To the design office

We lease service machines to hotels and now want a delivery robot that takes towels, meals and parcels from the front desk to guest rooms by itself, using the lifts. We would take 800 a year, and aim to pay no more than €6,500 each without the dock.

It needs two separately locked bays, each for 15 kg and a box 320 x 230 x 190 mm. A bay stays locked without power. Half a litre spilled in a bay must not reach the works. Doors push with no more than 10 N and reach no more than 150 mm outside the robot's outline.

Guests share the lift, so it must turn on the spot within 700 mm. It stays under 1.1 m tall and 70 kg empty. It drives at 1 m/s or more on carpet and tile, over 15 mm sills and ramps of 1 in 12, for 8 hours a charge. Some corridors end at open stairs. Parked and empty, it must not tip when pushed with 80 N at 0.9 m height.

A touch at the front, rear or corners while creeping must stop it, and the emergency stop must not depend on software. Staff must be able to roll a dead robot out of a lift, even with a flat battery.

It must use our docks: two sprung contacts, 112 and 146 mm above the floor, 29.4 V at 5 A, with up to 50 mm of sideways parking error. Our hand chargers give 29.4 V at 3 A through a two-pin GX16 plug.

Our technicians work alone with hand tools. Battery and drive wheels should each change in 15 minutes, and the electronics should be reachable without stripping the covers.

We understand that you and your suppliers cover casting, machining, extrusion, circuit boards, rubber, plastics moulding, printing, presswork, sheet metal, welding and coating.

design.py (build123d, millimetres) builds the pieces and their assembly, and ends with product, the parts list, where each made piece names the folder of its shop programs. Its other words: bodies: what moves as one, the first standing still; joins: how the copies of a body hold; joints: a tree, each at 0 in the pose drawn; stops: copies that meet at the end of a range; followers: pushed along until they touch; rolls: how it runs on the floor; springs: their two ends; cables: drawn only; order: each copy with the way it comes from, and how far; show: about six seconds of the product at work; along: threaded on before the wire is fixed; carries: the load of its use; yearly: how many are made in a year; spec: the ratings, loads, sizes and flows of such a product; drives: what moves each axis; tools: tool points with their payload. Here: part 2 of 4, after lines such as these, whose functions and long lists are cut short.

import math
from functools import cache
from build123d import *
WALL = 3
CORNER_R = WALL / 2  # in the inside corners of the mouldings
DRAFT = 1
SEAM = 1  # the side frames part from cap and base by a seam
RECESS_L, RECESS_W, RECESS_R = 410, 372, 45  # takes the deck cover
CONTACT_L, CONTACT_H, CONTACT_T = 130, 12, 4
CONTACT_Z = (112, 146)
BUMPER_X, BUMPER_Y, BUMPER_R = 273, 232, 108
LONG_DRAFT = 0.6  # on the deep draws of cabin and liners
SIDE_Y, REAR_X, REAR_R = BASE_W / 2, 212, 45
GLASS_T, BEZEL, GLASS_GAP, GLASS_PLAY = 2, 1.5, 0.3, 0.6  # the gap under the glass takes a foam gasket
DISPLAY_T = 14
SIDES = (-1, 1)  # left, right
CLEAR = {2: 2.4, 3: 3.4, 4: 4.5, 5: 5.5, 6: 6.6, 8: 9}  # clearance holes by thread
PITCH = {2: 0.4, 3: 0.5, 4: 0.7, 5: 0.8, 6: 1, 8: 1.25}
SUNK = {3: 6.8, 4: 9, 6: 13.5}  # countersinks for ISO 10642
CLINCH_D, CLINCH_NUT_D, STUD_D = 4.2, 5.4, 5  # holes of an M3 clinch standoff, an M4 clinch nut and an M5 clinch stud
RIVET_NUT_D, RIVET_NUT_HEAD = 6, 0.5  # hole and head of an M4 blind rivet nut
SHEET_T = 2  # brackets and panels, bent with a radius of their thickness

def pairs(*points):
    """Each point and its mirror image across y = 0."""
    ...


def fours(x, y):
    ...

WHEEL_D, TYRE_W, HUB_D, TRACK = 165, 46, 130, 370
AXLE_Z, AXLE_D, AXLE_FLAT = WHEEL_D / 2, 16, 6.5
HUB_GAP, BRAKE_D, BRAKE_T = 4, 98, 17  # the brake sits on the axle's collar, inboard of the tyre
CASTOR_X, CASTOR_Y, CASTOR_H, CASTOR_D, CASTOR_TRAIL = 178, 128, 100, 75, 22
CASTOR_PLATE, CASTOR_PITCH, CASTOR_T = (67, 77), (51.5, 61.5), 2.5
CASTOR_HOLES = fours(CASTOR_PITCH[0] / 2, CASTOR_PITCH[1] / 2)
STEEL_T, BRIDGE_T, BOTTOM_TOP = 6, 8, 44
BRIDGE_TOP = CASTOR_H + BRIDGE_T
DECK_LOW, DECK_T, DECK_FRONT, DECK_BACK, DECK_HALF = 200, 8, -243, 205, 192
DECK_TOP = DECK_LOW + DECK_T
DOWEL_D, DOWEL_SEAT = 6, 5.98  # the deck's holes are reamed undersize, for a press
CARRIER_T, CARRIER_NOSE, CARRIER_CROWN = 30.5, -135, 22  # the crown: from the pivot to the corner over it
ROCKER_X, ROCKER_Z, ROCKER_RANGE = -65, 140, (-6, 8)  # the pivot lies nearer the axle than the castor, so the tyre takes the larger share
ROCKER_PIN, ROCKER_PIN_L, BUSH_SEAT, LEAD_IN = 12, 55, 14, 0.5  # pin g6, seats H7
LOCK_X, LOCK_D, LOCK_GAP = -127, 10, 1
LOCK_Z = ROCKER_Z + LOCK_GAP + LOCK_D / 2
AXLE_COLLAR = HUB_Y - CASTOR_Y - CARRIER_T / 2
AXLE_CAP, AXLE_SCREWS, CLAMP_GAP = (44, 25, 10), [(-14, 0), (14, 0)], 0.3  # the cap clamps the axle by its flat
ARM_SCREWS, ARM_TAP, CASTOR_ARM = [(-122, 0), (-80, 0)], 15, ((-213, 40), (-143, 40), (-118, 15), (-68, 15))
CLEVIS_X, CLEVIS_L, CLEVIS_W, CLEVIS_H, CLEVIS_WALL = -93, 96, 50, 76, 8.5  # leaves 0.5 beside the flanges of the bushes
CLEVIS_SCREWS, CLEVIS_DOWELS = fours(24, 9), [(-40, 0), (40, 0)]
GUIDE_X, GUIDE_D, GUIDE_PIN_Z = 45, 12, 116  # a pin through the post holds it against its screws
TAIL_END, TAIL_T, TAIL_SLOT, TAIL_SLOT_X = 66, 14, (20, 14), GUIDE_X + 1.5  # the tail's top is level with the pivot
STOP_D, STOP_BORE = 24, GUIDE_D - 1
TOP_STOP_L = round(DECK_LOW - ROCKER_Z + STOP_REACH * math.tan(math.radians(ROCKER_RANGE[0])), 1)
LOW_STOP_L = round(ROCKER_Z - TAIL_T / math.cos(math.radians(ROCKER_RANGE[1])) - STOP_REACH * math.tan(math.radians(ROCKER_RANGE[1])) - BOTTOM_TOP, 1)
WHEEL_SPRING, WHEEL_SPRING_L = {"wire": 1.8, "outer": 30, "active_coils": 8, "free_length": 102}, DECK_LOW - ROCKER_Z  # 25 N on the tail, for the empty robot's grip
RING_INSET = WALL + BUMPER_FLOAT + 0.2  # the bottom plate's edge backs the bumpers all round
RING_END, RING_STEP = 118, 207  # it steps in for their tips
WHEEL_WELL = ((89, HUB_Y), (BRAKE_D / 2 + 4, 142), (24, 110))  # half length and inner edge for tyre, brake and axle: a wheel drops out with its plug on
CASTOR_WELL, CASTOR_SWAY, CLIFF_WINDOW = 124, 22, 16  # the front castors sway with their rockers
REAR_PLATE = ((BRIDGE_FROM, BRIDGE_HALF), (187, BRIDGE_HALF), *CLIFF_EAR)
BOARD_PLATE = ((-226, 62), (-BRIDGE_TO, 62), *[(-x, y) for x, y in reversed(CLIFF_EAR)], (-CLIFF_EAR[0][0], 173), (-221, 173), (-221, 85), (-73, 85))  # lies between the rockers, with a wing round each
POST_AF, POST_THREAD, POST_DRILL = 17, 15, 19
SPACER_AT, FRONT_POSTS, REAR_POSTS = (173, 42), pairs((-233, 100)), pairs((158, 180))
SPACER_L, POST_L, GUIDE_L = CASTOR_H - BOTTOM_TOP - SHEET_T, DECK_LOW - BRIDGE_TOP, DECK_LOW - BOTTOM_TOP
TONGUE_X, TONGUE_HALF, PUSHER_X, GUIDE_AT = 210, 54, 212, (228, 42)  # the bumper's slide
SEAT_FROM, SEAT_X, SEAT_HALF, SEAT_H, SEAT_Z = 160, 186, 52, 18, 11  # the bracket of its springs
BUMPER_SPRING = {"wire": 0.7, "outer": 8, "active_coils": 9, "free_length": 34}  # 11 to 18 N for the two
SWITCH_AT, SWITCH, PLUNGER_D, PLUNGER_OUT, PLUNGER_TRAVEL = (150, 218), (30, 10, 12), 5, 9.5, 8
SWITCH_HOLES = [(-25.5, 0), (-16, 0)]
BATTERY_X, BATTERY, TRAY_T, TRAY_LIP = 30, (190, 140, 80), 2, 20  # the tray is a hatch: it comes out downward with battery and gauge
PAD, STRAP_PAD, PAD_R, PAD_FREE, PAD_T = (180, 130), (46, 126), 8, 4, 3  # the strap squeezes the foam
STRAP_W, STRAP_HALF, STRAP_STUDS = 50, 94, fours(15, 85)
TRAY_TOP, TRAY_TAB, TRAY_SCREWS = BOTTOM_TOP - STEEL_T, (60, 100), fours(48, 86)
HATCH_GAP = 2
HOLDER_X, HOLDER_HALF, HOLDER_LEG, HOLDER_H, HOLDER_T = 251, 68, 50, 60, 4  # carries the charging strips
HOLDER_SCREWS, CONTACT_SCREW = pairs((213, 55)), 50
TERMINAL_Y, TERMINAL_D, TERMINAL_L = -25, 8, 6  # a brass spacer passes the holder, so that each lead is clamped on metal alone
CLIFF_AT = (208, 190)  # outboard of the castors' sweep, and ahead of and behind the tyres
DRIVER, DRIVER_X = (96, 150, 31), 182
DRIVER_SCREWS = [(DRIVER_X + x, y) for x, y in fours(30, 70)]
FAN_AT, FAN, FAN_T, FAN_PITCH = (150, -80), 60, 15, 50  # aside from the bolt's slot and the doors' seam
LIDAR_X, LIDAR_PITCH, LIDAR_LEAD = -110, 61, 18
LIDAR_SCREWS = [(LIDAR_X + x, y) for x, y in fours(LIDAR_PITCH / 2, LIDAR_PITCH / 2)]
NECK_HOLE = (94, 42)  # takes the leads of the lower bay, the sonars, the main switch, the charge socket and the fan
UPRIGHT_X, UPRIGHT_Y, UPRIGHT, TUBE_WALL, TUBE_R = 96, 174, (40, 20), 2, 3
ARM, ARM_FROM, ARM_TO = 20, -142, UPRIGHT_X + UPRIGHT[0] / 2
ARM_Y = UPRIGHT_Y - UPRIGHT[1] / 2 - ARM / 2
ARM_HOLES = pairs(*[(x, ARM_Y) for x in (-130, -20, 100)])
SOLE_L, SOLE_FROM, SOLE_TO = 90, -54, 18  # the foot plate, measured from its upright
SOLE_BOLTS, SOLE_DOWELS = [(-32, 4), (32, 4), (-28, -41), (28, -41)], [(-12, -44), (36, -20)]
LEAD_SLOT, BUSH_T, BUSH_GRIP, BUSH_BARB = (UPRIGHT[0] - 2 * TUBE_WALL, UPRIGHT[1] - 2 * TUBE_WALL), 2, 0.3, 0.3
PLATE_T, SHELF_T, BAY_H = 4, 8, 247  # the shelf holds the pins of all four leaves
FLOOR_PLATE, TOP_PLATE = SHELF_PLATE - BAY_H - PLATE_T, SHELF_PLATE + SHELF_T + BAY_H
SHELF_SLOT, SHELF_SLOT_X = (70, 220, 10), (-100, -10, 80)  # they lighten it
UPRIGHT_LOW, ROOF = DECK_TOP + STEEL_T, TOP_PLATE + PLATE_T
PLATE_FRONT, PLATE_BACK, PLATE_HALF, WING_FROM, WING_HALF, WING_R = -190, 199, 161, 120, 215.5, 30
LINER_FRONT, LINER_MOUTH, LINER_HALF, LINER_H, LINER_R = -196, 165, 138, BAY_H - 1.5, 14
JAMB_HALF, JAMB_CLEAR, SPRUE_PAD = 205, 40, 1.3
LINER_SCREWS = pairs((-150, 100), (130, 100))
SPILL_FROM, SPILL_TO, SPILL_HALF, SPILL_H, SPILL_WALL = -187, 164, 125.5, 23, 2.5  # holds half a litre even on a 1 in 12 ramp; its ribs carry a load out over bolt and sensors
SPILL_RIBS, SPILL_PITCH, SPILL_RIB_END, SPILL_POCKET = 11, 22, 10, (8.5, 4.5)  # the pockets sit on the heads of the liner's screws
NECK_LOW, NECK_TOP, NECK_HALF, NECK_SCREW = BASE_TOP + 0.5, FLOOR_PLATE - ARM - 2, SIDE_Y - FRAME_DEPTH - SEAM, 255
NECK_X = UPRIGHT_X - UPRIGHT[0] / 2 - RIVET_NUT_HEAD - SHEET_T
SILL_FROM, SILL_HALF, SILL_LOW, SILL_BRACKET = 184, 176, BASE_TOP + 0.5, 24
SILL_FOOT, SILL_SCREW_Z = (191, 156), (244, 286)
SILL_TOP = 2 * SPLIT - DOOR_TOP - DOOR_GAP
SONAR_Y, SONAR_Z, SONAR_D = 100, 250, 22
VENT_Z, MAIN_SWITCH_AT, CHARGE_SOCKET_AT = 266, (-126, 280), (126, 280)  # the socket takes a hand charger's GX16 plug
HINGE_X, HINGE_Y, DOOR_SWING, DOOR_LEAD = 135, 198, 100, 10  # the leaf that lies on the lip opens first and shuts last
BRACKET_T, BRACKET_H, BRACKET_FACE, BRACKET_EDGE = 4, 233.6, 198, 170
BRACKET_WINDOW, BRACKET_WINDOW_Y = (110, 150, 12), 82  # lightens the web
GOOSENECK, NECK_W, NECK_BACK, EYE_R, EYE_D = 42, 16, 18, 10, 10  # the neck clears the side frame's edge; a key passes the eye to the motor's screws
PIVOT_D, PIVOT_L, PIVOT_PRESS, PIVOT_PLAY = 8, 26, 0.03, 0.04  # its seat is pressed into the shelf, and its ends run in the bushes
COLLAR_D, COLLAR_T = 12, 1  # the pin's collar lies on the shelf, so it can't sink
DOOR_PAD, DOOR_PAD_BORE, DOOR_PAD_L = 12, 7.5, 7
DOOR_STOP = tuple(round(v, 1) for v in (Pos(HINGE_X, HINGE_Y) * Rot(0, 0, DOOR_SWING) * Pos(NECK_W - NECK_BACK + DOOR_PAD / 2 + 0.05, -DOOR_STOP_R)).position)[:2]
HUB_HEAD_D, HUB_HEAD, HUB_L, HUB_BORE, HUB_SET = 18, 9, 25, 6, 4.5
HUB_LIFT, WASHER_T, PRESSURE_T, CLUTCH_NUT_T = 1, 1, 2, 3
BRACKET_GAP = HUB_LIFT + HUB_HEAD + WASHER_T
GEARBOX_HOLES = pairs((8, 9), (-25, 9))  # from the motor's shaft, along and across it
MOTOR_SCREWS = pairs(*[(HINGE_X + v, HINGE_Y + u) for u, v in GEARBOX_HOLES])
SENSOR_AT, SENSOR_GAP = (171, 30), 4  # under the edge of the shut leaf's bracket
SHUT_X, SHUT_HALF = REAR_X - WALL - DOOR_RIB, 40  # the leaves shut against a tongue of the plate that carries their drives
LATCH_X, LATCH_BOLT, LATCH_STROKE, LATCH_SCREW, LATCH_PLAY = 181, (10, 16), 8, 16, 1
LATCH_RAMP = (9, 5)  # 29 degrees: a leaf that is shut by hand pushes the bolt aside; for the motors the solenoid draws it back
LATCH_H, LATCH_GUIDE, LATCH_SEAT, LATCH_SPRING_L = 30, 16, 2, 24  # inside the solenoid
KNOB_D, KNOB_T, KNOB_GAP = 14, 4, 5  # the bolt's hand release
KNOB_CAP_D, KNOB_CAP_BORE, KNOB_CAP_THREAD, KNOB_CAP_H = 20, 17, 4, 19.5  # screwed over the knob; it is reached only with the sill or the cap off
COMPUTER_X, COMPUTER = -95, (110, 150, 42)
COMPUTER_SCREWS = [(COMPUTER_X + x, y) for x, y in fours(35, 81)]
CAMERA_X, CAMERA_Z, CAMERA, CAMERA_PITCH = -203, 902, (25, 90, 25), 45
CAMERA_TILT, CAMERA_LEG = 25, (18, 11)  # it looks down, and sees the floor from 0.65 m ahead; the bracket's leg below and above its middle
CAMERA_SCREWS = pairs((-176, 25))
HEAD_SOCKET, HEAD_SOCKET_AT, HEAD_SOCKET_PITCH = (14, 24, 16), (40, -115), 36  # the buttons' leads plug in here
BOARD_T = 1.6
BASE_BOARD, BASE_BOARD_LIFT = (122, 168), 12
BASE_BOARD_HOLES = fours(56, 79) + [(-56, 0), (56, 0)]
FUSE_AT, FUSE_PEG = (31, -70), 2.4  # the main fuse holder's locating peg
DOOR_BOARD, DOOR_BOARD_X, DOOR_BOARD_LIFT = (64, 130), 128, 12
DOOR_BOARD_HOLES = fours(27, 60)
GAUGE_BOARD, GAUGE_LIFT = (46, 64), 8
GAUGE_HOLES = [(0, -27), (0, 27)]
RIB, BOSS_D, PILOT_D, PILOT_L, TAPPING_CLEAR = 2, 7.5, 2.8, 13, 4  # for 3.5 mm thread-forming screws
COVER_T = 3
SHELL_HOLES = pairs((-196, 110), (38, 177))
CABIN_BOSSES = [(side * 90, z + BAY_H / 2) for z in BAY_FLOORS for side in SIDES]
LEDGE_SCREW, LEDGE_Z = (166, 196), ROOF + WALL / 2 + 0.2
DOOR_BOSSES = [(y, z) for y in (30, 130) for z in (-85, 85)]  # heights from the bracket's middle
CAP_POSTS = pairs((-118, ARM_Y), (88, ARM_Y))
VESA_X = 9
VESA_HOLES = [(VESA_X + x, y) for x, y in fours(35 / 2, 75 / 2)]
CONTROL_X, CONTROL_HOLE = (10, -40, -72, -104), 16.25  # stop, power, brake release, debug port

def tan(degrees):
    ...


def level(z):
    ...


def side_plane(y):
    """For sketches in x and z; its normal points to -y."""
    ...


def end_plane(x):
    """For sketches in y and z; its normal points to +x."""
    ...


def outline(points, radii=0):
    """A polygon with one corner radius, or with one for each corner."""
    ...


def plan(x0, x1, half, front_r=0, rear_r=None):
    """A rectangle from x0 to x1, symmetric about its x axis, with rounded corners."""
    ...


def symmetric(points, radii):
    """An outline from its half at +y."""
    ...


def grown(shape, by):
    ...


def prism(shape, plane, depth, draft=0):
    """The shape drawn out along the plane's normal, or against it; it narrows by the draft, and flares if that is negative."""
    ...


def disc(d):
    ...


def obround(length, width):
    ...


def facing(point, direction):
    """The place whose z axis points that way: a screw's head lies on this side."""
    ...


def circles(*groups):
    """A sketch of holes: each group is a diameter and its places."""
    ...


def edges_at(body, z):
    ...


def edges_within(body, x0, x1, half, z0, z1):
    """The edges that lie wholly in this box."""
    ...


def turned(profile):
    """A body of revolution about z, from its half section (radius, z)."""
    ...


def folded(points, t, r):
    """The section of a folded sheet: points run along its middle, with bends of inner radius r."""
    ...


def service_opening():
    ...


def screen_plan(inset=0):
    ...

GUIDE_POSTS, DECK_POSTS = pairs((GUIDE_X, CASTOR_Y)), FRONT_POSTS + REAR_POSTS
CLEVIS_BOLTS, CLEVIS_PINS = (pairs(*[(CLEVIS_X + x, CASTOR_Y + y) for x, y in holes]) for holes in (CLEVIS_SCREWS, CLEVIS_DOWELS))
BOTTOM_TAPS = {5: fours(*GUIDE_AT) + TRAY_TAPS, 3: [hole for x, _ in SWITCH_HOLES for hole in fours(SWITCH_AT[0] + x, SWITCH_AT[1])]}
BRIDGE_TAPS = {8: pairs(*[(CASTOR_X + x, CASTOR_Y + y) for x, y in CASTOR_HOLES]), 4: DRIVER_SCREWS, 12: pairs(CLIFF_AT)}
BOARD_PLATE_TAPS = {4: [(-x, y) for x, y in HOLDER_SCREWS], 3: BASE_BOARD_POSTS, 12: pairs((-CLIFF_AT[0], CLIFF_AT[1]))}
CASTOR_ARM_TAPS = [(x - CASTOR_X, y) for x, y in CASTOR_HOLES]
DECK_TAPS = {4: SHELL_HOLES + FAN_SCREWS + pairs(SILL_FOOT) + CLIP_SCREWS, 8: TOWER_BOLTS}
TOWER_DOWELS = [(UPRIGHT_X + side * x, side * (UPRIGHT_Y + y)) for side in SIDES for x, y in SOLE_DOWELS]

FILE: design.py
def make_bottom_plate():
    front, side = BUMPER_X - RING_INSET, BUMPER_Y - RING_INSET
    (tyre, tyre_y), (brake, brake_y), (axle, axle_y) = WHEEL_WELL
    quarter = [(axle, axle_y), (axle, brake_y), (brake, brake_y), (brake, tyre_y), (tyre, tyre_y), (tyre, RING_STEP), (RING_END, RING_STEP), (RING_END, side), (front, side)]
    radii = (6, 4, 4, 4, 12, 4, 3, 1.5, BUMPER_R - RING_INSET)
    x, y, notch, reach = (size + HATCH_GAP for size in (BATTERY[0] / 2 + TRAY_T, BATTERY[1] / 2, STRAP_W / 2, STRAP_HALF))
    with BuildPart() as plate:
        with BuildSketch():
            add(symmetric([(-u, v) for u, v in reversed(quarter)] + quarter, radii[::-1] + radii))
            with Locations((BATTERY_X, 0)):  # the battery's hatch
                add(symmetric([(-x, y), (-notch, y), (-notch, reach), (notch, reach), (notch, y), (x, y)], (3,) * 6), mode=Mode.SUBTRACT)
            for castor, sensor in zip(fours(CASTOR_X, CASTOR_Y), fours(*CLIFF_AT)):  # each well has a bay that a cliff sensor looks through
                with Locations(castor):
                    add(obround(CASTOR_WELL + CASTOR_SWAY, CASTOR_WELL) if castor[0] < 0 else disc(CASTOR_WELL), mode=Mode.SUBTRACT)
                SlotArc(Edge.make_line(castor, sensor), CLIFF_WINDOW, mode=Mode.SUBTRACT)
            add(circles((CLEAR[6], GUIDE_POSTS + fours(*SPACER_AT)), *BOTTOM_TAPS.items()), mode=Mode.SUBTRACT)
        extrude(amount=STEEL_T)
    return plate.part


def bridge(shape, taps, posts, end):
    """A plate on two spacer posts, which carries two deck posts. Its origin is the robot's axis."""
    with BuildPart() as plate:
        with BuildSketch():
            add(shape)
            add(circles((CLEAR[6], posts), *taps.items()), mode=Mode.SUBTRACT)
        extrude(amount=BRIDGE_T)
        with Locations(*[(end * x, y, BRIDGE_T) for x, y in pairs(SPACER_AT)]):
            CounterSinkHole(CLEAR[6] / 2, SUNK[6] / 2, counter_sink_angle=90)
    return plate.part


def make_castor_plate():
    return bridge(symmetric(REAR_PLATE, (6, 8, 8, 12, 20)), BRIDGE_TAPS, REAR_POSTS, 1)


def make_board_plate():
    return bridge(symmetric(BOARD_PLATE, (4, 4, 20, 12, 6, 6, 6, 3, 3)), BOARD_PLATE_TAPS, FRONT_POSTS, -1)


def lead_slot(by=0):
    """As the bore of an upright, so that one cable bush fits both."""
    return plan(-LEAD_SLOT[0] / 2 - by, LEAD_SLOT[0] / 2 + by, LEAD_SLOT[1] / 2 + by, TUBE_R - TUBE_WALL + max(by, 0))


def bush_bore():
    return prism(lead_slot(-BUSH_T + 0.2), level(-BUSH_T), DECK_T + 2 * BUSH_T, DRAFT)


def make_cable_bush():
    """A soft sleeve; its flange lies under z = 0, and its barb catches behind the deck plate."""
    with BuildPart() as bush:
        add(prism(lead_slot(BUSH_T), level(0), -BUSH_T))
        add(prism(lead_slot(BUSH_GRIP), level(0), DECK_T, DRAFT))
        add(prism(lead_slot(BUSH_GRIP + BUSH_BARB), level(DECK_T), BUSH_T, 25))
        add(bush_bore(), mode=Mode.SUBTRACT)
    return bush.part


def make_deck_plate():
    with BuildPart() as plate:
        with BuildSketch():
            add(plan(DECK_FRONT, DECK_BACK, DECK_HALF, 70, 40))
            add(service_opening(), mode=Mode.SUBTRACT)
            with Locations(*pairs(NECK_HOLE, (UPRIGHT_X, UPRIGHT_Y))):
                add(lead_slot(), mode=Mode.SUBTRACT)
            add(circles((CLEAR[6], GUIDE_POSTS + DECK_POSTS + CLEVIS_BOLTS), (DOWEL_SEAT, TOWER_DOWELS + CLEVIS_PINS), (FAN - 3, [FAN_AT]), *DECK_TAPS.items()), mode=Mode.SUBTRACT)
        extrude(amount=DECK_T)
    return plate.part


def post(d, length, chamfer=LEAD_IN):
    """A turned post with an M6 thread in each end."""
    tip = POST_DRILL + 2.5 / tan(59)
    end = [(0, tip), (2.5, POST_DRILL), (2.5, POST_THREAD), (3, POST_THREAD), (3, 0.3), (3.3, 0), (d / 2 - chamfer, 0), (d / 2, chamfer)]
    return turned(end + [(r, length - z) for r, z in reversed(end)])


POST_CORNERS, POST_CHAMFER = 19.8, 1.6  # of the hexagon bar


def hexagon_post(length):
    with BuildPart() as body:
        with BuildSketch():
            RegularPolygon(POST_AF / 2, 6, major_radius=False)
        extrude(amount=length)
        add(post(POST_CORNERS, length, POST_CHAMFER), mode=Mode.INTERSECT)
    return body.part


def make_spacer_post():
    return hexagon_post(SPACER_L)


def make_deck_post():
    return hexagon_post(POST_L)


def make_guide_post():
    with BuildPart() as body:
        add(post(GUIDE_D, GUIDE_L))
        with Locations(facing((0, 0, GUIDE_PIN_Z - BOTTOM_TOP), (0, 1, 0))):
            Hole(2)
    return body.part


CLAMP_Z = AXLE_Z - AXLE_FLAT + CLAMP_GAP


def carrier_outline():
    block, tail = AXLE_CAP[0] / 2, ROCKER_Z - TAIL_T
    corners = [(CARRIER_NOSE, BRIDGE_TOP), (-block, BRIDGE_TOP), (-block, CLAMP_Z), (block, CLAMP_Z), (block, tail), (TAIL_END, tail), (TAIL_END, ROCKER_Z),
               (ROCKER_X + 2 * CARRIER_CROWN, ROCKER_Z), (ROCKER_X, ROCKER_Z + CARRIER_CROWN), (ROCKER_X - 2 * CARRIER_CROWN, ROCKER_Z), (CARRIER_NOSE, ROCKER_Z)]
    with BuildSketch() as shape:
        add(outline(corners, (2, 8, 2, 2, 8, 2, 2, 30, 20, 30, 2)))
        with Locations((0, AXLE_Z - AXLE_D / 2)):  # the axle goes in from below
            SlotCenterToCenter(AXLE_D, AXLE_D, rotation=90, mode=Mode.SUBTRACT)
        fillet([v for v in shape.vertices() if abs(v.Y - CLAMP_Z) < 0.01 and abs(v.X) < AXLE_D], 1)
    return shape.sketch.face()


def tapped_hole(d, depth):
    """A blind thread under z = 0, with the drill's run-on and point."""
    core, floor = round(d - PITCH[d], 1) / 2, depth + 3 * PITCH[d]
    return turned([(0, 0), (d / 2, 0), (d / 2, -depth), (core, -depth), (core, -floor), (0, -floor - core / tan(59))])


def make_wheel_carrier():
    """The same on both sides; x and z are the robot's."""
    with BuildPart() as carrier:
        with BuildSketch(Plane.XZ):
            add(carrier_outline())
        extrude(amount=CARRIER_T / 2, both=True)
        with Locations(*[facing((ROCKER_X, side * CARRIER_T / 2, ROCKER_Z), (0, side, 0)) for side in SIDES]):
            CounterSinkHole(BUSH_SEAT / 2, BUSH_SEAT / 2 + LEAD_IN, counter_sink_angle=90)
        with BuildSketch(level(ROCKER_Z)):  # round the guide post
            with Locations((TAIL_SLOT_X, 0)):
                SlotOverall(*TAIL_SLOT)
        extrude(amount=-TAIL_T, mode=Mode.SUBTRACT)
        for d, z, places in ((6, CLAMP_Z, AXLE_SCREWS), (8, BRIDGE_TOP, ARM_SCREWS)):
            with Locations(*[facing((x, y, z), (0, 0, -1)) for x, y in places]):
                add(tapped_hole(d, ARM_TAP), mode=Mode.SUBTRACT)
    return carrier.part


def make_axle_cap():
    with BuildPart() as cap:
        Box(*AXLE_CAP, align=(Align.CENTER, Align.CENTER, Align.MAX))
        with Locations(*AXLE_SCREWS):
            Hole(CLEAR[6] / 2)
    return cap.part


def make_castor_arm():
    with BuildPart() as arm:
        with BuildSketch():
            add(symmetric(CASTOR_ARM, (6, 10, 20, 6)))
            add(circles((8, CASTOR_ARM_TAPS), (CLEAR[8], ARM_SCREWS)), mode=Mode.SUBTRACT)
        extrude(amount=BRIDGE_T)
    return arm.part


CHEEK_HOLES = {ROCKER_PIN: (ROCKER_X - CLEVIS_X, DECK_LOW - ROCKER_Z), LOCK_D: (LOCK_X - CLEVIS_X, DECK_LOW - LOCK_Z)}
CHEEK_TAPS = [(LOCK_X - CLEVIS_X, DECK_LOW - LOCK_Z + way * LATCH_SCREW) for way in SIDES]


def make_rocker_bracket():
    """A length of channel, drawn on its back. Either cheek takes the lock, so it serves both sides."""
    with BuildPart() as bracket:
        Box(CLEVIS_L, CLEVIS_W, CLEVIS_H, align=(Align.CENTER, Align.CENTER, Align.MIN))
        with Locations((0, 0, CLEVIS_WALL)):
            Box(CLEVIS_L, CLEVIS_W - 2 * CLEVIS_WALL, CLEVIS_H, align=(Align.CENTER, Align.CENTER, Align.MIN), mode=Mode.SUBTRACT)
        for d, (x, z) in CHEEK_HOLES.items():
            with Locations(*[facing((x, side * CLEVIS_W / 2, z), (0, side, 0)) for side in SIDES]):
                CounterSinkHole(d / 2, d / 2 + LEAD_IN, counter_sink_angle=90)
        with BuildSketch(Plane.XZ):
            add(circles((3, CHEEK_TAPS)))
        extrude(amount=CLEVIS_W / 2, both=True, mode=Mode.SUBTRACT)
        with BuildSketch():
            add(circles((6, CLEVIS_SCREWS), (DOWEL_D + 0.1, CLEVIS_DOWELS)))
        extrude(amount=CLEVIS_WALL, mode=Mode.SUBTRACT)
    return bracket.part


def tube(outer, bore, length):
    with BuildPart() as body:
        with BuildSketch():
            Circle(outer / 2)
            Circle(bore / 2, mode=Mode.SUBTRACT)
        extrude(amount=length)
    return body.part


def make_low_stop():
    return tube(STOP_D, STOP_BORE, LOW_STOP_L)


def make_top_stop():
    return tube(STOP_D, STOP_BORE, TOP_STOP_L)


def make_wheel_spring():
    return tube(WHEEL_SPRING["outer"], WHEEL_SPRING["outer"] - 2 * WHEEL_SPRING["wire"], WHEEL_SPRING_L)


def make_bumper_spring():
    return tube(BUMPER_SPRING["outer"], BUMPER_SPRING["outer"] - 2 * BUMPER_SPRING["wire"], PUSHER_X - SEAT_X)


def angle_fold(start, face, height):
    """The middle line of an angle that stands on z = 0, with its outer face at x = face."""
    wall = face - math.copysign(SHEET_T / 2, face - start)
    return [(start, SHEET_T / 2), (wall, SHEET_T / 2), (wall, height)]


SEAT_FOLD = angle_fold(SEAT_FROM, SEAT_X, SEAT_H)
SILL_FOLD = angle_fold(SILL_FROM, REAR_X - SHEET_T, SILL_SCREW_Z[1] + 9 - DECK_TOP)
CAMERA_AT = Pos(CAMERA_X, 0, CAMERA_Z - ROOF) * Rot(0, -CAMERA_TILT, 0)  # the middle of its back, from the top plate
CAMERA_KNEE, CAMERA_TOP = (tuple((CAMERA_AT * Pos(SHEET_T / 2, 0, z)).position)[::2] for z in (-CAMERA_LEG[0], CAMERA_LEG[1]))
CAMERA_FOLD = [(CAMERA_SCREWS[0][0] + 12, SHEET_T / 2), (CAMERA_KNEE[0], SHEET_T / 2), CAMERA_KNEE, CAMERA_TOP]
TRAY_WALL, STRAP_WALL, STRAP_ROOF = BATTERY[0] / 2 + 0.5 + TRAY_T / 2, BATTERY[1] / 2 + 2 + TRAY_T / 2, 2 * PAD_T + BATTERY[2] + TRAY_T / 2
TRAY_FOLD = [(-TRAY_WALL, TRAY_LIP), (-TRAY_WALL, TRAY_T / 2), (TRAY_WALL, TRAY_T / 2), (TRAY_WALL, TRAY_LIP)]
STRAP_FOLD = [(-STRAP_HALF, TRAY_T / 2), (-STRAP_WALL, TRAY_T / 2), (-STRAP_WALL, STRAP_ROOF), (STRAP_WALL, STRAP_ROOF), (STRAP_WALL, TRAY_T / 2), (STRAP_HALF, TRAY_T / 2)]
BRACKET_WEB, BRACKET_FLANGE = BRACKET_FACE - HINGE_X - BRACKET_T / 2, (BRACKET_H - BRACKET_T) / 2
BRACKET_FOLD = [(-NECK_BACK, -BRACKET_FLANGE), (BRACKET_WEB, -BRACKET_FLANGE), (BRACKET_WEB, BRACKET_FLANGE), (-NECK_BACK, BRACKET_FLANGE)]


def make_spring_seat():
    """Clamped under two spacer posts; its studs guide the bumper's springs."""
    with BuildPart() as seat:
        with BuildSketch(Plane.XZ):
            add(folded(SEAT_FOLD, SHEET_T, SHEET_T))
        extrude(amount=SEAT_HALF, both=True)
        with Locations(*pairs(SPACER_AT)):
            Hole(CLEAR[6] / 2)
        with Locations(*[facing((SEAT_X, side * GUIDE_AT[1], SEAT_Z), (1, 0, 0)) for side in SIDES]):
            Hole(STUD_D / 2, SHEET_T)
    return seat.part


def make_battery_tray():
    x, y, (tab, reach) = TRAY_WALL + 5, BATTERY[1] / 2, TRAY_TAB
    with BuildPart() as tray:
        with BuildSketch(Plane.XZ):
            add(folded(TRAY_FOLD, TRAY_T, TRAY_T))
        extrude(amount=reach, both=True)
        half = [(-x, y), (-tab, y), (-tab, reach), (tab, reach), (tab, y), (x, y)]
        add(prism(symmetric(half, (0, 5, 8, 8, 5, 0)), level(0), TRAY_LIP), mode=Mode.INTERSECT)
        with Locations(*TRAY_SCREWS):
            Hole(CLEAR[5] / 2)
        with Locations(*STRAP_STUDS):
            Hole(STUD_D / 2)
    return tray.part


def make_battery_strap():
    with BuildPart() as strap:
        with BuildSketch(Plane.YZ):
            add(folded(STRAP_FOLD, TRAY_T, TRAY_T))
        extrude(amount=STRAP_W / 2, both=True)
        with Locations(*STRAP_STUDS):
            Hole(CLEAR[5] / 2)
        with Locations(*GAUGE_HOLES):
            Hole(CLINCH_D / 2)
    return strap.part


def foam_pad(size):
    with BuildPart() as pad:
        with BuildSketch():
            RectangleRounded(*size, PAD_R)
        extrude(amount=PAD_FREE)
    return pad.part


def make_battery_pad():
    return foam_pad(PAD)


def make_strap_pad():
    return foam_pad(STRAP_PAD)


def make_contact_holder():
    """An insulating angle; its corner is the origin."""
    with BuildPart() as holder:
        with BuildSketch(Plane.XZ):
            add(outline([(0, 0), (HOLDER_LEG, 0), (HOLDER_LEG, HOLDER_T), (HOLDER_T, HOLDER_T), (HOLDER_T, HOLDER_H), (0, HOLDER_H)]))
        extrude(amount=HOLDER_HALF, both=True)
        with Locations(*[(HOLDER_X - x, y) for x, y in HOLDER_SCREWS]):
            Hole(CLEAR[4] / 2)
        with Locations(*[facing((0, side * CONTACT_SCREW, z - CASTOR_H + HOLDER_T), (1, 0, 0)) for z in CONTACT_Z for side in SIDES]):
            Hole(CLEAR[4] / 2)
        with Locations(*[facing((0, TERMINAL_Y, z - CASTOR_H + HOLDER_T), (1, 0, 0)) for z in CONTACT_Z]):
            Hole(TERMINAL_D / 2 + 0.5)
    return holder.part


STRIP_TAPS = [(-CONTACT_SCREW, 0), (TERMINAL_Y, 0), (CONTACT_SCREW, 0)]


def make_contact_strip():
    with BuildPart() as strip:
        with BuildSketch():
            SlotOverall(CONTACT_L, CONTACT_H)
            add(circles((4, STRIP_TAPS)), mode=Mode.SUBTRACT)
        extrude(amount=CONTACT_T)
    return strip.part


def make_deck_cover():
    with BuildPart() as cover:
        with BuildSketch():
            add(plan(SEAM - RECESS_L / 2, NECK_X - SEAM, RECESS_W / 2 - SEAM, RECESS_R - SEAM, 2))
            add(circles((CLEAR[3], LIDAR_SCREWS), (LIDAR_LEAD, [(LIDAR_X, 0)])), mode=Mode.SUBTRACT)
        extrude(amount=COVER_T)
        with Locations(*[(x, y, COVER_T) for x, y in SHELL_HOLES]):
            CounterSinkHole(CLEAR[4] / 2, SUNK[4] / 2, counter_sink_angle=90)
    return cover.part


def make_neck_panel():
    """Closes the back of the lidar slot; drawn flat, with y upward."""
    x, step, top = ARM_Y - ARM / 2 - 2, NECK_TOP - NECK_LOW, FLOOR_PLATE - SEAM - NECK_LOW
    with BuildPart() as panel:
        with BuildSketch():
            add(outline([(-NECK_HALF, 0), (NECK_HALF, 0), (NECK_HALF, step), (x, step), (x, top), (-x, top), (-x, step), (-NECK_HALF, step)], 2))
            add(circles((CLEAR[4], [(side * UPRIGHT_Y, NECK_SCREW - NECK_LOW) for side in SIDES])), mode=Mode.SUBTRACT)
        extrude(amount=SHEET_T)
    return panel.part


def make_rear_sill():
    """Drawn flat, with x the robot's y, and y its height."""
    with BuildPart() as sill:
        with BuildSketch():
            add(outline([(-SILL_HALF, SILL_LOW), (SILL_HALF, SILL_LOW), (SILL_HALF, SILL_TOP), (-SILL_HALF, SILL_TOP)], 2))
            with Locations((0, VENT_Z)):  # the fan's outlet
                with GridLocations(10, 0, 13, 1):
                    SlotOverall(44, 4, rotation=90, mode=Mode.SUBTRACT)
            add(circles((SONAR_D + 0.3, [(side * SONAR_Y, SONAR_Z) for side in SIDES]), (CONTROL_HOLE, [MAIN_SWITCH_AT, CHARGE_SOCKET_AT]),
                        (CLEAR[4], [(side * SILL_FOOT[1], z) for side in SIDES for z in SILL_SCREW_Z])), mode=Mode.SUBTRACT)
        extrude(amount=SHEET_T)
    return sill.part

def make_sill_bracket():
    with BuildPart() as bracket:
        with BuildSketch(Plane.XZ):
            add(folded(SILL_FOLD, SHEET_T, SHEET_T))
        extrude(amount=SILL_BRACKET / 2, both=True)
        with Locations((SILL_FOOT[0], 0)):
            Hole(CLEAR[4] / 2)
        with Locations(*[facing((REAR_X - SHEET_T, 0, z - DECK_TOP), (1, 0, 0)) for z in SILL_SCREW_Z]):
            Hole(CLINCH_NUT_D / 2, SHEET_T)
    return bracket.part


# ---------------------------------------------------------------- Tower and bays
def box_tube(w, h):
    with BuildSketch() as section:
        RectangleRounded(w, h, TUBE_R)
        RectangleRounded(w - 2 * TUBE_WALL, h - 2 * TUBE_WALL, TUBE_R - TUBE_WALL, mode=Mode.SUBTRACT)
    return section.sketch


def make_upright():
    with BuildPart() as upright:
        with BuildSketch():
            add(box_tube(*UPRIGHT))
        extrude(amount=TOP_PLATE - UPRIGHT_LOW)
        with Locations(facing((-UPRIGHT[0] / 2, 0, NECK_SCREW - UPRIGHT_LOW), (-1, 0, 0))):
            Hole(RIVET_NUT_D / 2, 2 * TUBE_WALL)
    return upright.part


def make_arm():
    with BuildPart() as arm:
        with BuildSketch(end_plane(ARM_FROM)):
            add(box_tube(ARM, ARM))
        extrude(amount=ARM_TO - ARM_FROM)
        with Locations(*[(x, 0, ARM / 2) for x, _ in ARM_HOLES[::2]]):
            Hole(RIVET_NUT_D / 2, 2 * TUBE_WALL)
    return arm.part


def make_sole_plate():
    with BuildPart() as sole:
        with BuildSketch():
            with Locations((0, (SOLE_FROM + SOLE_TO) / 2)):
                RectangleRounded(SOLE_L, SOLE_TO - SOLE_FROM, 6)
            add(lead_slot(), mode=Mode.SUBTRACT)
            add(circles((CLEAR[8], SOLE_BOLTS), (DOWEL_D + 0.1, SOLE_DOWELS)), mode=Mode.SUBTRACT)
        extrude(amount=STEEL_T)
    return sole.part


DRIVE_TAPS = {3: pairs((LATCH_X, LATCH_SCREW)), 8: pairs(SENSOR_AT)}
DOOR_BOARD_POSTS = [(DOOR_BOARD_X + x, y) for x, y in DOOR_BOARD_HOLES]
HEAD_SOCKET_SCREWS = [(HEAD_SOCKET_AT[0], HEAD_SOCKET_AT[1] + side * HEAD_SOCKET_PITCH / 2) for side in SIDES]
ROOF_TAPS = COMPUTER_SCREWS + CAMERA_SCREWS + HEAD_SOCKET_SCREWS + pairs(LEDGE_SCREW)


def bay_plate(taps, bay_side=None):
    """A plate of the tower, with wings behind the uprights. With bay_side (1 above, -1 below) it carries a bay's door drives."""
    half = [(PLATE_FRONT, PLATE_HALF), (WING_FROM, PLATE_HALF), (WING_FROM, WING_HALF), (PLATE_BACK, WING_HALF)]
    tongue = [(PLATE_BACK, SHUT_HALF + 10), (SHUT_X, SHUT_HALF)] if bay_side else []
    with BuildPart() as plate:
        with BuildSketch():
            add(symmetric(half + tongue, (10, 2, 2, WING_R, *[0] * len(tongue))))
            add(circles((CLEAR[4], ARM_HOLES), (4, taps), (11 if bay_side else PIVOT_D, pairs((HINGE_X, HINGE_Y)))), mode=Mode.SUBTRACT)
            if bay_side:
                add(circles((CLINCH_D, DOOR_BOARD_POSTS), *DRIVE_TAPS.items()), mode=Mode.SUBTRACT)
                with Locations((LATCH_X, 0)):
                    RectangleRounded(LATCH_BOLT[0] + 1.5, LATCH_BOLT[1] + 1.5, 0.5, mode=Mode.SUBTRACT)
            else:
                add(circles((PIVOT_D, pairs(DOOR_STOP))), mode=Mode.SUBTRACT)
                with Locations(*[(x, 0) for x in SHELF_SLOT_X]):
                    RectangleRounded(*SHELF_SLOT, mode=Mode.SUBTRACT)
        extrude(amount=PLATE_T if bay_side else SHELF_T)
        if bay_side:
            with Locations(*[facing((x, y, PLATE_T * (bay_side > 0)), (0, 0, bay_side)) for x, y in MOTOR_SCREWS]):
                CounterSinkHole(CLEAR[3] / 2, SUNK[3] / 2, counter_sink_angle=90)
    return plate.part


def make_floor_plate():
    return bay_plate(LINER_SCREWS, 1)


def make_shelf_plate():
    return bay_plate(LINER_SCREWS)


def make_top_plate():
    with BuildPart() as plate:
        add(bay_plate(ROOF_TAPS, -1))
        with Locations(*[facing((x, y, 0), (0, 0, -1)) for x, y in CAP_POSTS]):
            CounterSinkHole(CLEAR[4] / 2, SUNK[4] / 2, counter_sink_angle=90)
    return plate.part


@cache
def liner_body(inset=0):
    """A tub whose floor lies flat: it is drawn out of its mould at a slant of the draft."""
    sides = symmetric([(x, LINER_HALF - inset - (LINER_MOUTH - x) * tan(LONG_DRAFT)) for x in (LINER_FRONT + inset, LINER_MOUTH + inset)], (0, 0))
    with BuildPart() as body:
        add(prism(sides, level(inset), LINER_H))
        split(bisect_by=Plane((LINER_MOUTH, 0, LINER_H - inset), z_dir=(-2 * tan(LONG_DRAFT), 0, 1)), keep=Keep.BOTTOM)
        fillet([e for e in body.edges() if e.bounding_box().size.X > LINER_R], LINER_R - inset)
        fillet(body.faces().sort_by(Axis.X)[0].edges(), 8 - inset)
    return body.part


def make_liner(drilled=True):
    with BuildPart() as liner:
        add(liner_body())
        jamb = outline([(-JAMB_HALF, JAMB_CLEAR), (JAMB_HALF, JAMB_CLEAR), (JAMB_HALF, BAY_H - JAMB_CLEAR), (-JAMB_HALF, BAY_H - JAMB_CLEAR)], 8)
        add(prism(jamb, end_plane(LINER_MOUTH), -WALL, 3))  # hides the hinges
        fillet(edges_within(liner, LINER_MOUTH - WALL - 1, LINER_MOUTH - WALL + 1, LINER_HALF + 1, JAMB_CLEAR - 1, BAY_H), CORNER_R)
        add(liner_body(WALL), mode=Mode.SUBTRACT)
        add(prism(disc(7), Plane((LINER_FRONT - SPRUE_PAD, 0, LINER_H / 2), z_dir=(-1, 0, -tan(LONG_DRAFT))), -WALL, -10))
        with Locations(*[facing((LINER_FRONT, y, BAY_H / 2), (-1, 0, 0)) for y, _ in CABIN_BOSSES[:2]]):
            Hole(TAPPING_CLEAR / 2, 2 * WALL)
        if drilled:
            with Locations(*LINER_SCREWS):
                Hole(CLEAR[4] / 2, 2 * WALL)
    return liner.part


@cache
def spill_body(inset=0):
    with BuildPart() as body:
        add(prism(plan(SPILL_FROM + inset, SPILL_TO - inset, SPILL_HALF - inset, 14 - inset), level(SPILL_H), inset - SPILL_H, 10))
        fillet(edges_at(body, inset), 5 - inset)
        for x, y in LINER_SCREWS:
            add(prism(disc(SPILL_POCKET[0] + 2 * inset), Plane((x, y, 0)), SPILL_POCKET[1] + inset, 5), mode=Mode.SUBTRACT)
    return body.part


def make_spill_tray():
    """Lifts out to be washed."""
    with BuildPart() as tray:
        add(spill_body())
        add(spill_body(SPILL_WALL), mode=Mode.SUBTRACT)
        with GridLocations(0, SPILL_PITCH, 1, SPILL_RIBS):
            add(prism(plan(SPILL_FROM + SPILL_RIB_END, SPILL_TO - SPILL_RIB_END, 0.9), level(SPILL_WALL), SPILL_H - SPILL_WALL, 0.7))
    return tray.part


PIVOT_END = (PIVOT_L - SHELF_T) / 2  # stands out on each side of the shelf


def make_pivot_pin():
    """Its origin is the underside of its collar."""
    journal, seat, low, top = (PIVOT_D - PIVOT_PLAY) / 2, (PIVOT_D + PIVOT_PRESS) / 2, -SHELF_T - PIVOT_END, PIVOT_END
    with BuildPart() as pin:
        with BuildSketch(Plane.XZ):
            add(outline([(0, low), (journal - LEAD_IN, low), (journal, low + LEAD_IN), (journal, -SHELF_T), (seat, LEAD_IN - SHELF_T), (seat, 0), (COLLAR_D / 2, 0),
                         (COLLAR_D / 2, COLLAR_T), (journal, COLLAR_T), (journal, top - LEAD_IN), (journal - LEAD_IN, top), (0, top)]))
        revolve(axis=Axis.Z)
    return pin.part


def make_door_pad():
    return tube(DOOR_PAD, DOOR_PAD_BORE, DOOR_PAD_L)


def make_hinge_bracket():
    """Its origin is the middle of the hinge's axis; the door lies toward -y."""
    face, edge, end = BRACKET_FACE - HINGE_X, BRACKET_EDGE - HINGE_X, 2 - HINGE_Y
    back, notch, catch = -GOOSENECK - NECK_W, LATCH_BOLT[1] / 2 + LATCH_PLAY - HINGE_Y, LATCH_X - LATCH_BOLT[0] / 2 - LATCH_PLAY - HINGE_X
    hook = [(edge, end), (catch, end), (catch, notch), (face + 5, notch)]  # behind the bolt; the web stops short of the other leaf's lip
    throat = [(NECK_W - NECK_BACK, -GOOSENECK), (NECK_W - NECK_BACK, -EYE_R - 8), (EYE_R, 2 - EYE_R)]
    nape = [(-EYE_R, -2), (-NECK_BACK, -EYE_R - 4), (-NECK_BACK, back)]
    flange = [(EYE_R, EYE_R), (-EYE_R, EYE_R), *nape, (edge, back), *hook, (face + 5, -GOOSENECK), *throat]
    with BuildPart() as bracket:
        with BuildSketch(side_plane(EYE_R)):
            add(folded(BRACKET_FOLD, BRACKET_T, BRACKET_T))
        extrude(amount=EYE_R - end)
        add(prism(outline(flange, (EYE_R - 1, EYE_R - 1, 6, 10, 14, 6, 2, 0, 0, 0, 0, 7, 6, 6)), level(-BRACKET_H), 2 * BRACKET_H), mode=Mode.INTERSECT)
        with BuildSketch(end_plane(face)):
            with Locations((BRACKET_WINDOW_Y - HINGE_Y, 0)):
                RectangleRounded(*BRACKET_WINDOW)
        extrude(amount=-BRACKET_T, mode=Mode.SUBTRACT)
        Hole(EYE_D / 2)
        with Locations(*[facing((face, y - HINGE_Y, z), (1, 0, 0)) for y, z in DOOR_BOSSES]):
            Hole(TAPPING_CLEAR / 2, 2 * BRACKET_T)
    return bracket.part


HUB_JOURNAL = HUB_HEAD + 2 * WASHER_T + BRACKET_T + 1  # the M10 x 1 thread starts here
JOURNAL_D = EYE_D - 0.03


def make_clutch_hub():
    """Its head takes the motor's shaft; the bracket is squeezed between friction washers on its journal."""
    head, journal, bore = HUB_HEAD_D / 2, JOURNAL_D / 2, HUB_BORE / 2
    with BuildPart() as hub:
        with BuildSketch(Plane.XZ):
            add(outline([(bore + LEAD_IN, 0), (head - LEAD_IN, 0), (head, LEAD_IN), (head, HUB_HEAD), (journal, HUB_HEAD), (journal, HUB_JOURNAL), (EYE_D / 2, HUB_JOURNAL),
                         (EYE_D / 2, HUB_L - 0.7), (EYE_D / 2 - 0.7, HUB_L), (bore, HUB_L), (bore, LEAD_IN)]))
        revolve(axis=Axis.Z)
        with Locations(facing((head, 0, HUB_SET), (1, 0, 0))):
            Hole(2, head)
    return hub.part


def make_camera_bracket():
    with BuildPart() as bracket:
        with BuildSketch(Plane.XZ):
            add(folded(CAMERA_FOLD, SHEET_T, SHEET_T))
        extrude(amount=35, both=True)
        with Locations(*CAMERA_SCREWS):
            Hole(CLEAR[4] / 2)
        with BuildSketch(Plane(CAMERA_AT * Location(Plane.YZ))):
            add(circles((CLEAR[3], [(side * CAMERA_PITCH / 2, 0) for side in SIDES]), (14, [(0, 0)])))
        extrude(amount=SHEET_T, mode=Mode.SUBTRACT)
    return bracket.part


def circuit_board(size, holes, *pegs):
    with BuildPart() as board:
        with BuildSketch():
            Rectangle(*size)
            add(circles((3.2, holes), *pegs), mode=Mode.SUBTRACT)
        extrude(amount=BOARD_T)
    return board.part


def make_base_board():
    return circuit_board(BASE_BOARD, BASE_BOARD_HOLES, (FUSE_PEG, [FUSE_AT]))


def make_door_board():
    return circuit_board(DOOR_BOARD, DOOR_BOARD_HOLES)


def make_gauge_board():
    return circuit_board(GAUGE_BOARD, GAUGE_HOLES)


# ---------------------------------------------------------------- Bought units
UP = (Align.CENTER, Align.CENTER, Align.MIN)
HUB_BEARINGS, MOTOR_STACK = (6, 35), (17, 34)  # along the axle, from 3 inboard of its collar's outer end


def make_hub_stator():
    """Hollow axle and laminations; z runs outward."""
    (low, top), end = MOTOR_STACK, -AXLE_COLLAR - CARRIER_T
    with BuildPart() as stator:
        with BuildSketch(Plane.XZ):
            add(outline([(4, end), (AXLE_D / 2 - 0.02, end), (AXLE_D / 2 - 0.02, -AXLE_COLLAR), (11, -AXLE_COLLAR), (11, 3), (8.5, 3),
                         (8.5, low), (14, low), (14, low + 6), (30, low + 6), (30, low + 2), (35, low + 2), (35, top - 2), (30, top - 2), (30, top - 6), (14, top - 6), (14, top), (8.5, top), (8.5, 45), (0, 45), (0, low), (4, low)]))
        revolve(axis=Axis.Z)
        with BuildSketch(level(low + 2)):
            with PolarLocations(43, 27):  # teeth
                Rectangle(18, 4.5)
        extrude(amount=top - low - 4)
        with Locations((0, AXLE_FLAT + 5, end + CARRIER_T / 2)):
            Box(AXLE_D, 10, AXLE_CAP[1] + 0.6, mode=Mode.SUBTRACT)
    return stator.part


def make_hub_brake():
    """Keyed to the axle's collar; its disc is splined to the rotor's spigot."""
    face = HUB_GAP - 0.5
    return turned([(11, face - BRAKE_T), (BRAKE_D / 2, face - BRAKE_T), (BRAKE_D / 2, face), (16.2, face), (16.2, -3.5), (11, -3.5)])


def make_hub_winding():
    low, top = MOTOR_STACK
    with BuildPart() as winding:
        add(turned([(36, low - 3), (49, low - 3), (49, top + 3), (36, top + 3)]))
        add(make_hub_stator(), mode=Mode.SUBTRACT)
    return winding.part


def make_hub_encoder():
    """The ring board of the Hall sensors and the magnetic encoder."""
    return turned([(20, MOTOR_STACK[0] + 4.4), (29, MOTOR_STACK[0] + 4.4), (29, MOTOR_STACK[0] + 6), (20, MOTOR_STACK[0] + 6)])


def make_hub_bearing():
    """6003-2RS, 17 x 35 x 10."""
    return turned([(8.5, 0), (11, 0), (11, 0.6), (15, 0.6), (15, 0), (17.45, 0), (17.45, 10), (15, 10), (15, 9.4), (11, 9.4), (11, 10), (8.5, 10)])


def make_hub_rotor():
    r = HUB_D / 2
    return turned([(9, 4.5), (12, 4.5), (12, -3), (16, -3), (16, 4.5), (r, 4.5), (r, 45), (56, 45), (56, 9), (21, 9), (21, 16), (17.5, 16), (17.5, 5.8), (9, 5.8)])


def make_hub_magnets():
    with BuildPart() as magnets:
        add(turned([(52.7, MOTOR_STACK[0]), (56, MOTOR_STACK[0]), (56, MOTOR_STACK[1]), (52.7, MOTOR_STACK[1])]))
        with PolarLocations(53, 30):
            Box(4, 1, 2 * HUB_D, mode=Mode.SUBTRACT)
    return magnets.part


def make_hub_cover():
    r, face = HUB_D / 2, HUB_GAP + TYRE_W
    with BuildPart() as cover:
        add(turned([(0, 45.3), (17.5, 45.3), (17.5, 35), (21, 35), (21, 45), (r, 45), (r, face - 1.5), (r - 1.5, face), (0, face)]))
        with Locations((0, 0, face)):
            with PolarLocations(r - 10, 6, start_angle=21):  # its screws, sunk
                Hole(4.5, 2.5)
        with Locations((0, 0, face - 2.5)):
            with PolarLocations(r - 10, 6, start_angle=21):
                Cone(3.5, 2.5, 2, align=UP)
    return cover.part


def make_hub_tyre():
    with BuildPart() as tyre:
        with BuildSketch(Plane.XZ):
            add(outline([(HUB_D / 2, HUB_GAP), (WHEEL_D / 2, HUB_GAP), (WHEEL_D / 2, HUB_GAP + TYRE_W), (HUB_D / 2, HUB_GAP + TYRE_W)], (0, 9, 9, 0)))
            with Locations(*[(WHEEL_D / 2, HUB_GAP + TYRE_W / 2 + way * 7) for way in SIDES]):
                Rectangle(4, 2.5, mode=Mode.SUBTRACT)
        revolve(axis=Axis.Z)
    return tyre.part


CASTOR_AXLE = Pos(CASTOR_TRAIL, 0, CASTOR_D / 2 - CASTOR_H) * Rot(90, 0, 0)


def make_castor_top():
    with BuildPart() as top:
        with BuildSketch():
            RectangleRounded(*CASTOR_PLATE, 6)
            add(circles((8.2, CASTOR_HOLES)), mode=Mode.SUBTRACT)
        extrude(amount=-CASTOR_T)
        add(turned([(0, -CASTOR_T), (18, -CASTOR_T), (23, -6.6), (5, -6.6), (5, -14.2), (7.4, -14.2), (4.8, -16.6), (0, -16.6)]))  # upper race and king pin
    return top.part


def make_castor_fork():
    crown = -11.5
    with BuildPart() as fork:
        with BuildSketch(Plane.YZ):
            add(folded([(-17.25, -CASTOR_H), (-17.25, crown - CASTOR_T / 2), (17.25, crown - CASTOR_T / 2), (17.25, -CASTOR_H)], CASTOR_T, 3.5))
        extrude(amount=CASTOR_D, both=True)
        axle = CASTOR_D / 2 - CASTOR_H
        add(prism(outline([(-25, crown), (-25, crown - 9), (CASTOR_TRAIL, axle - 16), (CASTOR_TRAIL + 13, axle - 6), (25, crown)], (0, 4, 9, 9, 0)), side_plane(30), 60), mode=Mode.INTERSECT)
        with Locations((0, 0, crown)):
            Cone(25, 23, 4.7, align=UP)  # lower race
            Cylinder(5.1, 20, mode=Mode.SUBTRACT)
        with Locations(CASTOR_AXLE):
            Cylinder(4, 46)
        with BuildSketch(*[Plane(CASTOR_AXLE).offset(z) for z in (-23, 18.5)]):
            RegularPolygon(6.5, 6, major_radius=False)
        extrude(amount=4.5)
    return fork.part


def make_castor_wheel():
    r = CASTOR_D / 2
    half = [(4.1, 15.8), (9, 15.8), (9, 5), (r - 12, 5), (r - 12, 12.5), (r, 12.5)]
    with BuildPart() as wheel:
        with BuildSketch(Plane.XZ):
            add(outline(half + [(x, -z) for x, z in reversed(half)], (0, 0, 0, 0, 0, 4, 4, 0, 0, 0, 0, 0)))
        revolve(axis=Axis.Z)
    return wheel.part


def make_door_motor():
    """Worm gearbox, motor and Hall encoder; the mounting face is z = 0."""
    with BuildPart() as motor:
        with BuildSketch():
            add(plan(-31.5, 14.5, 16, 3))
        extrude(amount=-25)
        Cylinder(5, 0.8, align=UP)
        with Locations(Pos(-31.5, 0, -12.5) * Rot(0, -90, 0)):
            Cylinder(12.2, 31, align=UP)
            Cylinder(11, 43, align=UP)
        Hole(HUB_BORE / 2 + 0.05, 22)
        with Locations(*GEARBOX_HOLES):
            Hole(1.5, 5)
    return motor.part


def make_door_motor_shaft():
    with BuildPart() as shaft:
        add(turned([(0, -21.8), (2.99, -21.8), (2.99, 13.6), (2.6, 14), (0, 14)]))
        with Locations((5.5, 0, 3)):
            Box(6, 6, 11, align=UP, mode=Mode.SUBTRACT)
    return shaft.part


def solenoid_body(section):
    """Flange and coil case, with a guide for a bolt of this section and room for its head and spring."""
    with BuildPart() as body:
        with BuildSketch():
            RectangleRounded(26, 2 * LATCH_SCREW + 10, 2)
            add(circles((CLEAR[3], pairs((0, LATCH_SCREW)))), mode=Mode.SUBTRACT)
        extrude(amount=2)
        Box(26, 22, LATCH_H, align=UP)
        add(prism(grown(section, 0.1), level(0), LATCH_GUIDE), mode=Mode.SUBTRACT)
        add(prism(grown(section, 1.5), level(LATCH_GUIDE), 2 + LATCH_STROKE), mode=Mode.SUBTRACT)
    return body.part


def make_lock_body():
    return solenoid_body(disc(LOCK_D - 0.1))


def make_lock_pin():
    """It stands out through the bracket's cheek by its stroke."""
    r, tip, head = LOCK_D / 2 - 0.05, -CLEVIS_WALL - LATCH_STROKE, LATCH_GUIDE + 2
    return turned([(0, tip), (r - LEAD_IN, tip), (r, tip + LEAD_IN), (r, LATCH_GUIDE), (r + 1, LATCH_GUIDE), (r + 1, head), (2.5, head), (2.5, LATCH_SEAT), (0, LATCH_SEAT)])


def make_latch_body():
    with BuildPart() as body:
        add(solenoid_body(plan(-LATCH_BOLT[0] / 2, LATCH_BOLT[0] / 2, LATCH_BOLT[1] / 2)))
        with Locations((0, 0, LATCH_H)):  # the cap screws onto this
            Cylinder(KNOB_CAP_BORE / 2, KNOB_CAP_THREAD, align=UP)
        Cylinder(1.6, LATCH_H + KNOB_GAP, align=UP, mode=Mode.SUBTRACT)
    return body.part


def make_latch_cap():
    r, bore = KNOB_CAP_D / 2, KNOB_CAP_BORE / 2
    return turned([(bore, 0), (r, 0), (r, KNOB_CAP_H - 1), (r - 1, KNOB_CAP_H), (0, KNOB_CAP_H), (0, KNOB_CAP_H - 1.5), (bore, KNOB_CAP_H - 1.5)])


def make_latch_bolt():
    x, tip = LATCH_BOLT[0] / 2, -PLATE_T - BRACKET_GAP - BRACKET_T
    with BuildPart() as bolt:
        with BuildSketch(Plane.XZ):
            add(outline([(-x, LATCH_GUIDE), (-x, tip), (x - LATCH_RAMP[0], tip), (x, tip + LATCH_RAMP[1]), (x, LATCH_GUIDE)]))
        extrude(amount=LATCH_BOLT[1] / 2, both=True)
        with Locations((0, 0, LATCH_GUIDE)):  # its head
            Box(LATCH_BOLT[0] + 2, LATCH_BOLT[1] + 2, 2, align=UP)
        with Locations((0, 0, LATCH_SEAT)):
            Cylinder(2.5, LATCH_SPRING_L, align=UP, mode=Mode.SUBTRACT)
        Cylinder(1.5, LATCH_H + KNOB_GAP, align=UP)  # its tail, with the release knob
        with Locations((0, 0, LATCH_H + KNOB_GAP)):
            Cylinder(KNOB_D / 2, KNOB_T, align=UP)
    return bolt.part


def make_barrel_sensor(d, below, above):
    return turned([(0, -below), (d / 2 - 0.5, -below), (d / 2, 0.5 - below), (d / 2, above - 3), (d / 4, above), (0, above)])


PLUNGER_AT = facing((0, 0, SWITCH[2] / 2), (1, 0, 0))


def make_switch_case():
    """It lies on z = 0; its plunger stands out of the face x = 0."""
    with BuildPart() as case:
        with BuildSketch():
            add(plan(-SWITCH[0], 0, SWITCH[1] / 2, 1))
            add(circles((3.2, SWITCH_HOLES)), mode=Mode.SUBTRACT)
        extrude(amount=SWITCH[2])
        with Locations(PLUNGER_AT):
            Hole(PLUNGER_D / 2 + 0.05, PLUNGER_TRAVEL + 5)
    return case.part


def make_switch_plunger():
    with BuildPart() as plunger:
        with Locations(PLUNGER_AT):
            add(turned([(0, -5), (PLUNGER_D / 2, -5), (PLUNGER_D / 2, PLUNGER_OUT - 1), (1, PLUNGER_OUT), (0, PLUNGER_OUT)]))
    return plunger.part


def make_battery():
    with BuildPart() as pack:
        Box(*BATTERY, align=UP)
        fillet(pack.edges(), 4)
        with Locations((-75, -15, BATTERY[2])):  # keyed socket
            Box(9, 17, 6, align=UP)
    return pack.part


DRIVER_PORTS = {"left motor": -45, "power": -15, "bus": 15, "right motor": 45}


def make_motor_driver():
    length, width, high = DRIVER
    with BuildPart() as driver:
        with BuildSketch():
            RectangleRounded(length, width, 3)
            add(circles((CLEAR[4], [(x - DRIVER_X, y) for x, y in DRIVER_SCREWS])), mode=Mode.SUBTRACT)
        extrude(amount=4)
        Box(length, width - 22, high, align=UP)
        with Locations((14, 0, high)):
            with GridLocations(0, 8, 1, 15):  # fins
                Box(64, 4, 14, mode=Mode.SUBTRACT)
        with Locations(*[(10 - length / 2, y, high) for y in DRIVER_PORTS.values()]):  # sockets
            Box(11, 24, 6, align=UP)
    return driver.part


COMPUTER_PORTS = {"power": -60, "display": -30, "speaker": 0, "bus": 30, "debug": 60}


def make_computer():
    length, width, high = COMPUTER
    with BuildPart() as computer:
        with BuildSketch():
            RectangleRounded(length - 16, width + 24, 3)
            add(circles((CLEAR[4], [(x - COMPUTER_X, y) for x, y in COMPUTER_SCREWS])), mode=Mode.SUBTRACT)
        extrude(amount=2)
        Box(length, width, high, align=UP)
        with Locations((0, 0, high)):
            with GridLocations(0, 8, 1, 17):  # fins
                Box(length, 4, 16, mode=Mode.SUBTRACT)
        with Locations(*[(length / 2, y, 20) for y in COMPUTER_PORTS.values()], *[(-length / 2, y, 20) for y in (-40, 0, 40)]):  # sockets
            Box(6, 14, 9)
    return computer.part


def make_lidar():
    with BuildPart() as lidar:
        with BuildSketch():
            RectangleRounded(77, 77, 12)
        extrude(amount=18)
        Cylinder(35, 39, align=UP)
        fillet(lidar.edges().group_by(Axis.Z)[-1], 4)
        with Locations(*fours(LIDAR_PITCH / 2, LIDAR_PITCH / 2)):
            Hole(1.5, 6)
    return lidar.part


def make_camera():
    """Its back is x = 0, and it looks toward -x."""
    depth, width, high = CAMERA
    with BuildPart() as camera:
        with BuildSketch(Plane.YZ):
            SlotOverall(width, high)
        extrude(amount=-depth)
        with Locations(*[facing((0, side * CAMERA_PITCH / 2, 0), (1, 0, 0)) for side in SIDES]):
            Hole(1.5, 5)
        with Locations(*[facing((-depth, y, 0), (-1, 0, 0)) for y in (-32, -17, 4, 32)]):  # lenses
            Hole(4.5, 0.6)
    return camera.part


def make_display():
    with BuildPart() as display:
        with BuildSketch():
            add(screen_plan(BEZEL + GLASS_PLAY))
        extrude(amount=-GLASS_T)
        with Locations((0, 0, -GLASS_T - 5)):
            Box(150, 235, 5, align=UP)  # the panel
        with Locations((VESA_X, 0, -DISPLAY_T)):
            Box(60, 110, DISPLAY_T - GLASS_T - 5, align=UP)  # its controller's case
        with Locations(*[facing((x, y, -DISPLAY_T), (0, 0, -1)) for x, y in VESA_HOLES]):
            Hole(2, 6)
    return display.part


def make_sonar():
    return turned([(0, -22), (SONAR_D / 2, -22), (SONAR_D / 2, 0), (13, 0), (12, 2), (8, 2), (8, 1), (0, 1)])


def make_fan_frame():
    with BuildPart() as frame:
        with BuildSketch():
            RectangleRounded(FAN, FAN, 4)
            add(circles((FAN - 3, [(0, 0)]), (4.3, fours(FAN_PITCH / 2, FAN_PITCH / 2))), mode=Mode.SUBTRACT)
        extrude(amount=FAN_T)
        with BuildSketch(level(FAN_T)):
            Circle(14.5)
            with PolarLocations(21, 3):
                Rectangle(16, 3)
        extrude(amount=-2.4)
        with Locations((0, 0, 3)):
            Cylinder(4, FAN_T - 3, align=UP)
    return frame.part


def make_fan_rotor():
    with BuildPart() as rotor:
        add(turned([(0, 1), (14.5, 1), (14.5, 12), (4.1, 12), (4.1, 2.8), (0, 2.8)]))
        with PolarLocations(0, 7):
            with Locations(Pos(20, 0, 6.5) * Rot(35, 0, 0)):
                Box(14, 14, 0.8)
    return rotor.part


def make_stop_body():
    return turned([(0, -9.5), (8, -9.5), (8, 0), (10, 0), (10, 5), (6.7, 5), (6.7, 0), (0, 0)])


def make_stop_head():
    with BuildPart() as head:
        with BuildSketch(Plane.XZ):
            add(outline([(0, 4), (6.55, 4), (6.55, 13), (15, 13), (15, 27), (0, 27)], (0, 0, 0, 1.5, 7, 0)))
        revolve(axis=Axis.Z)
    return head.part


def make_stop_contacts():
    with BuildPart() as contacts:
        with Locations((0, 0, -28)):
            Box(17.6, 17.8, 18.5, align=UP)
        with Locations((0, 0, -34)):
            with GridLocations(8.8, 13, 2, 2):
                Box(2.8, 0.5, 6, align=UP)
    return contacts.part


def make_button():
    with BuildPart() as button:
        add(turned([(0, -26), (7, -26), (7, -15), (8, -15), (8, 0), (9, 0), (8.3, 2), (6.2, 2), (6.2, 1), (6, 1), (6, 2.3), (0, 2.3)]))
        with Locations((0, 0, -33)):
            with GridLocations(4, 0, 3, 1):
                Box(0.5, 2.8, 7, align=UP)
    return button.part


def make_key_switch():
    with BuildPart() as switch:
        add(make_button())
        with Locations((0, 0, 2.3)):  # the key's way
            Box(1.5, 7, 20, mode=Mode.SUBTRACT)
    return switch.part
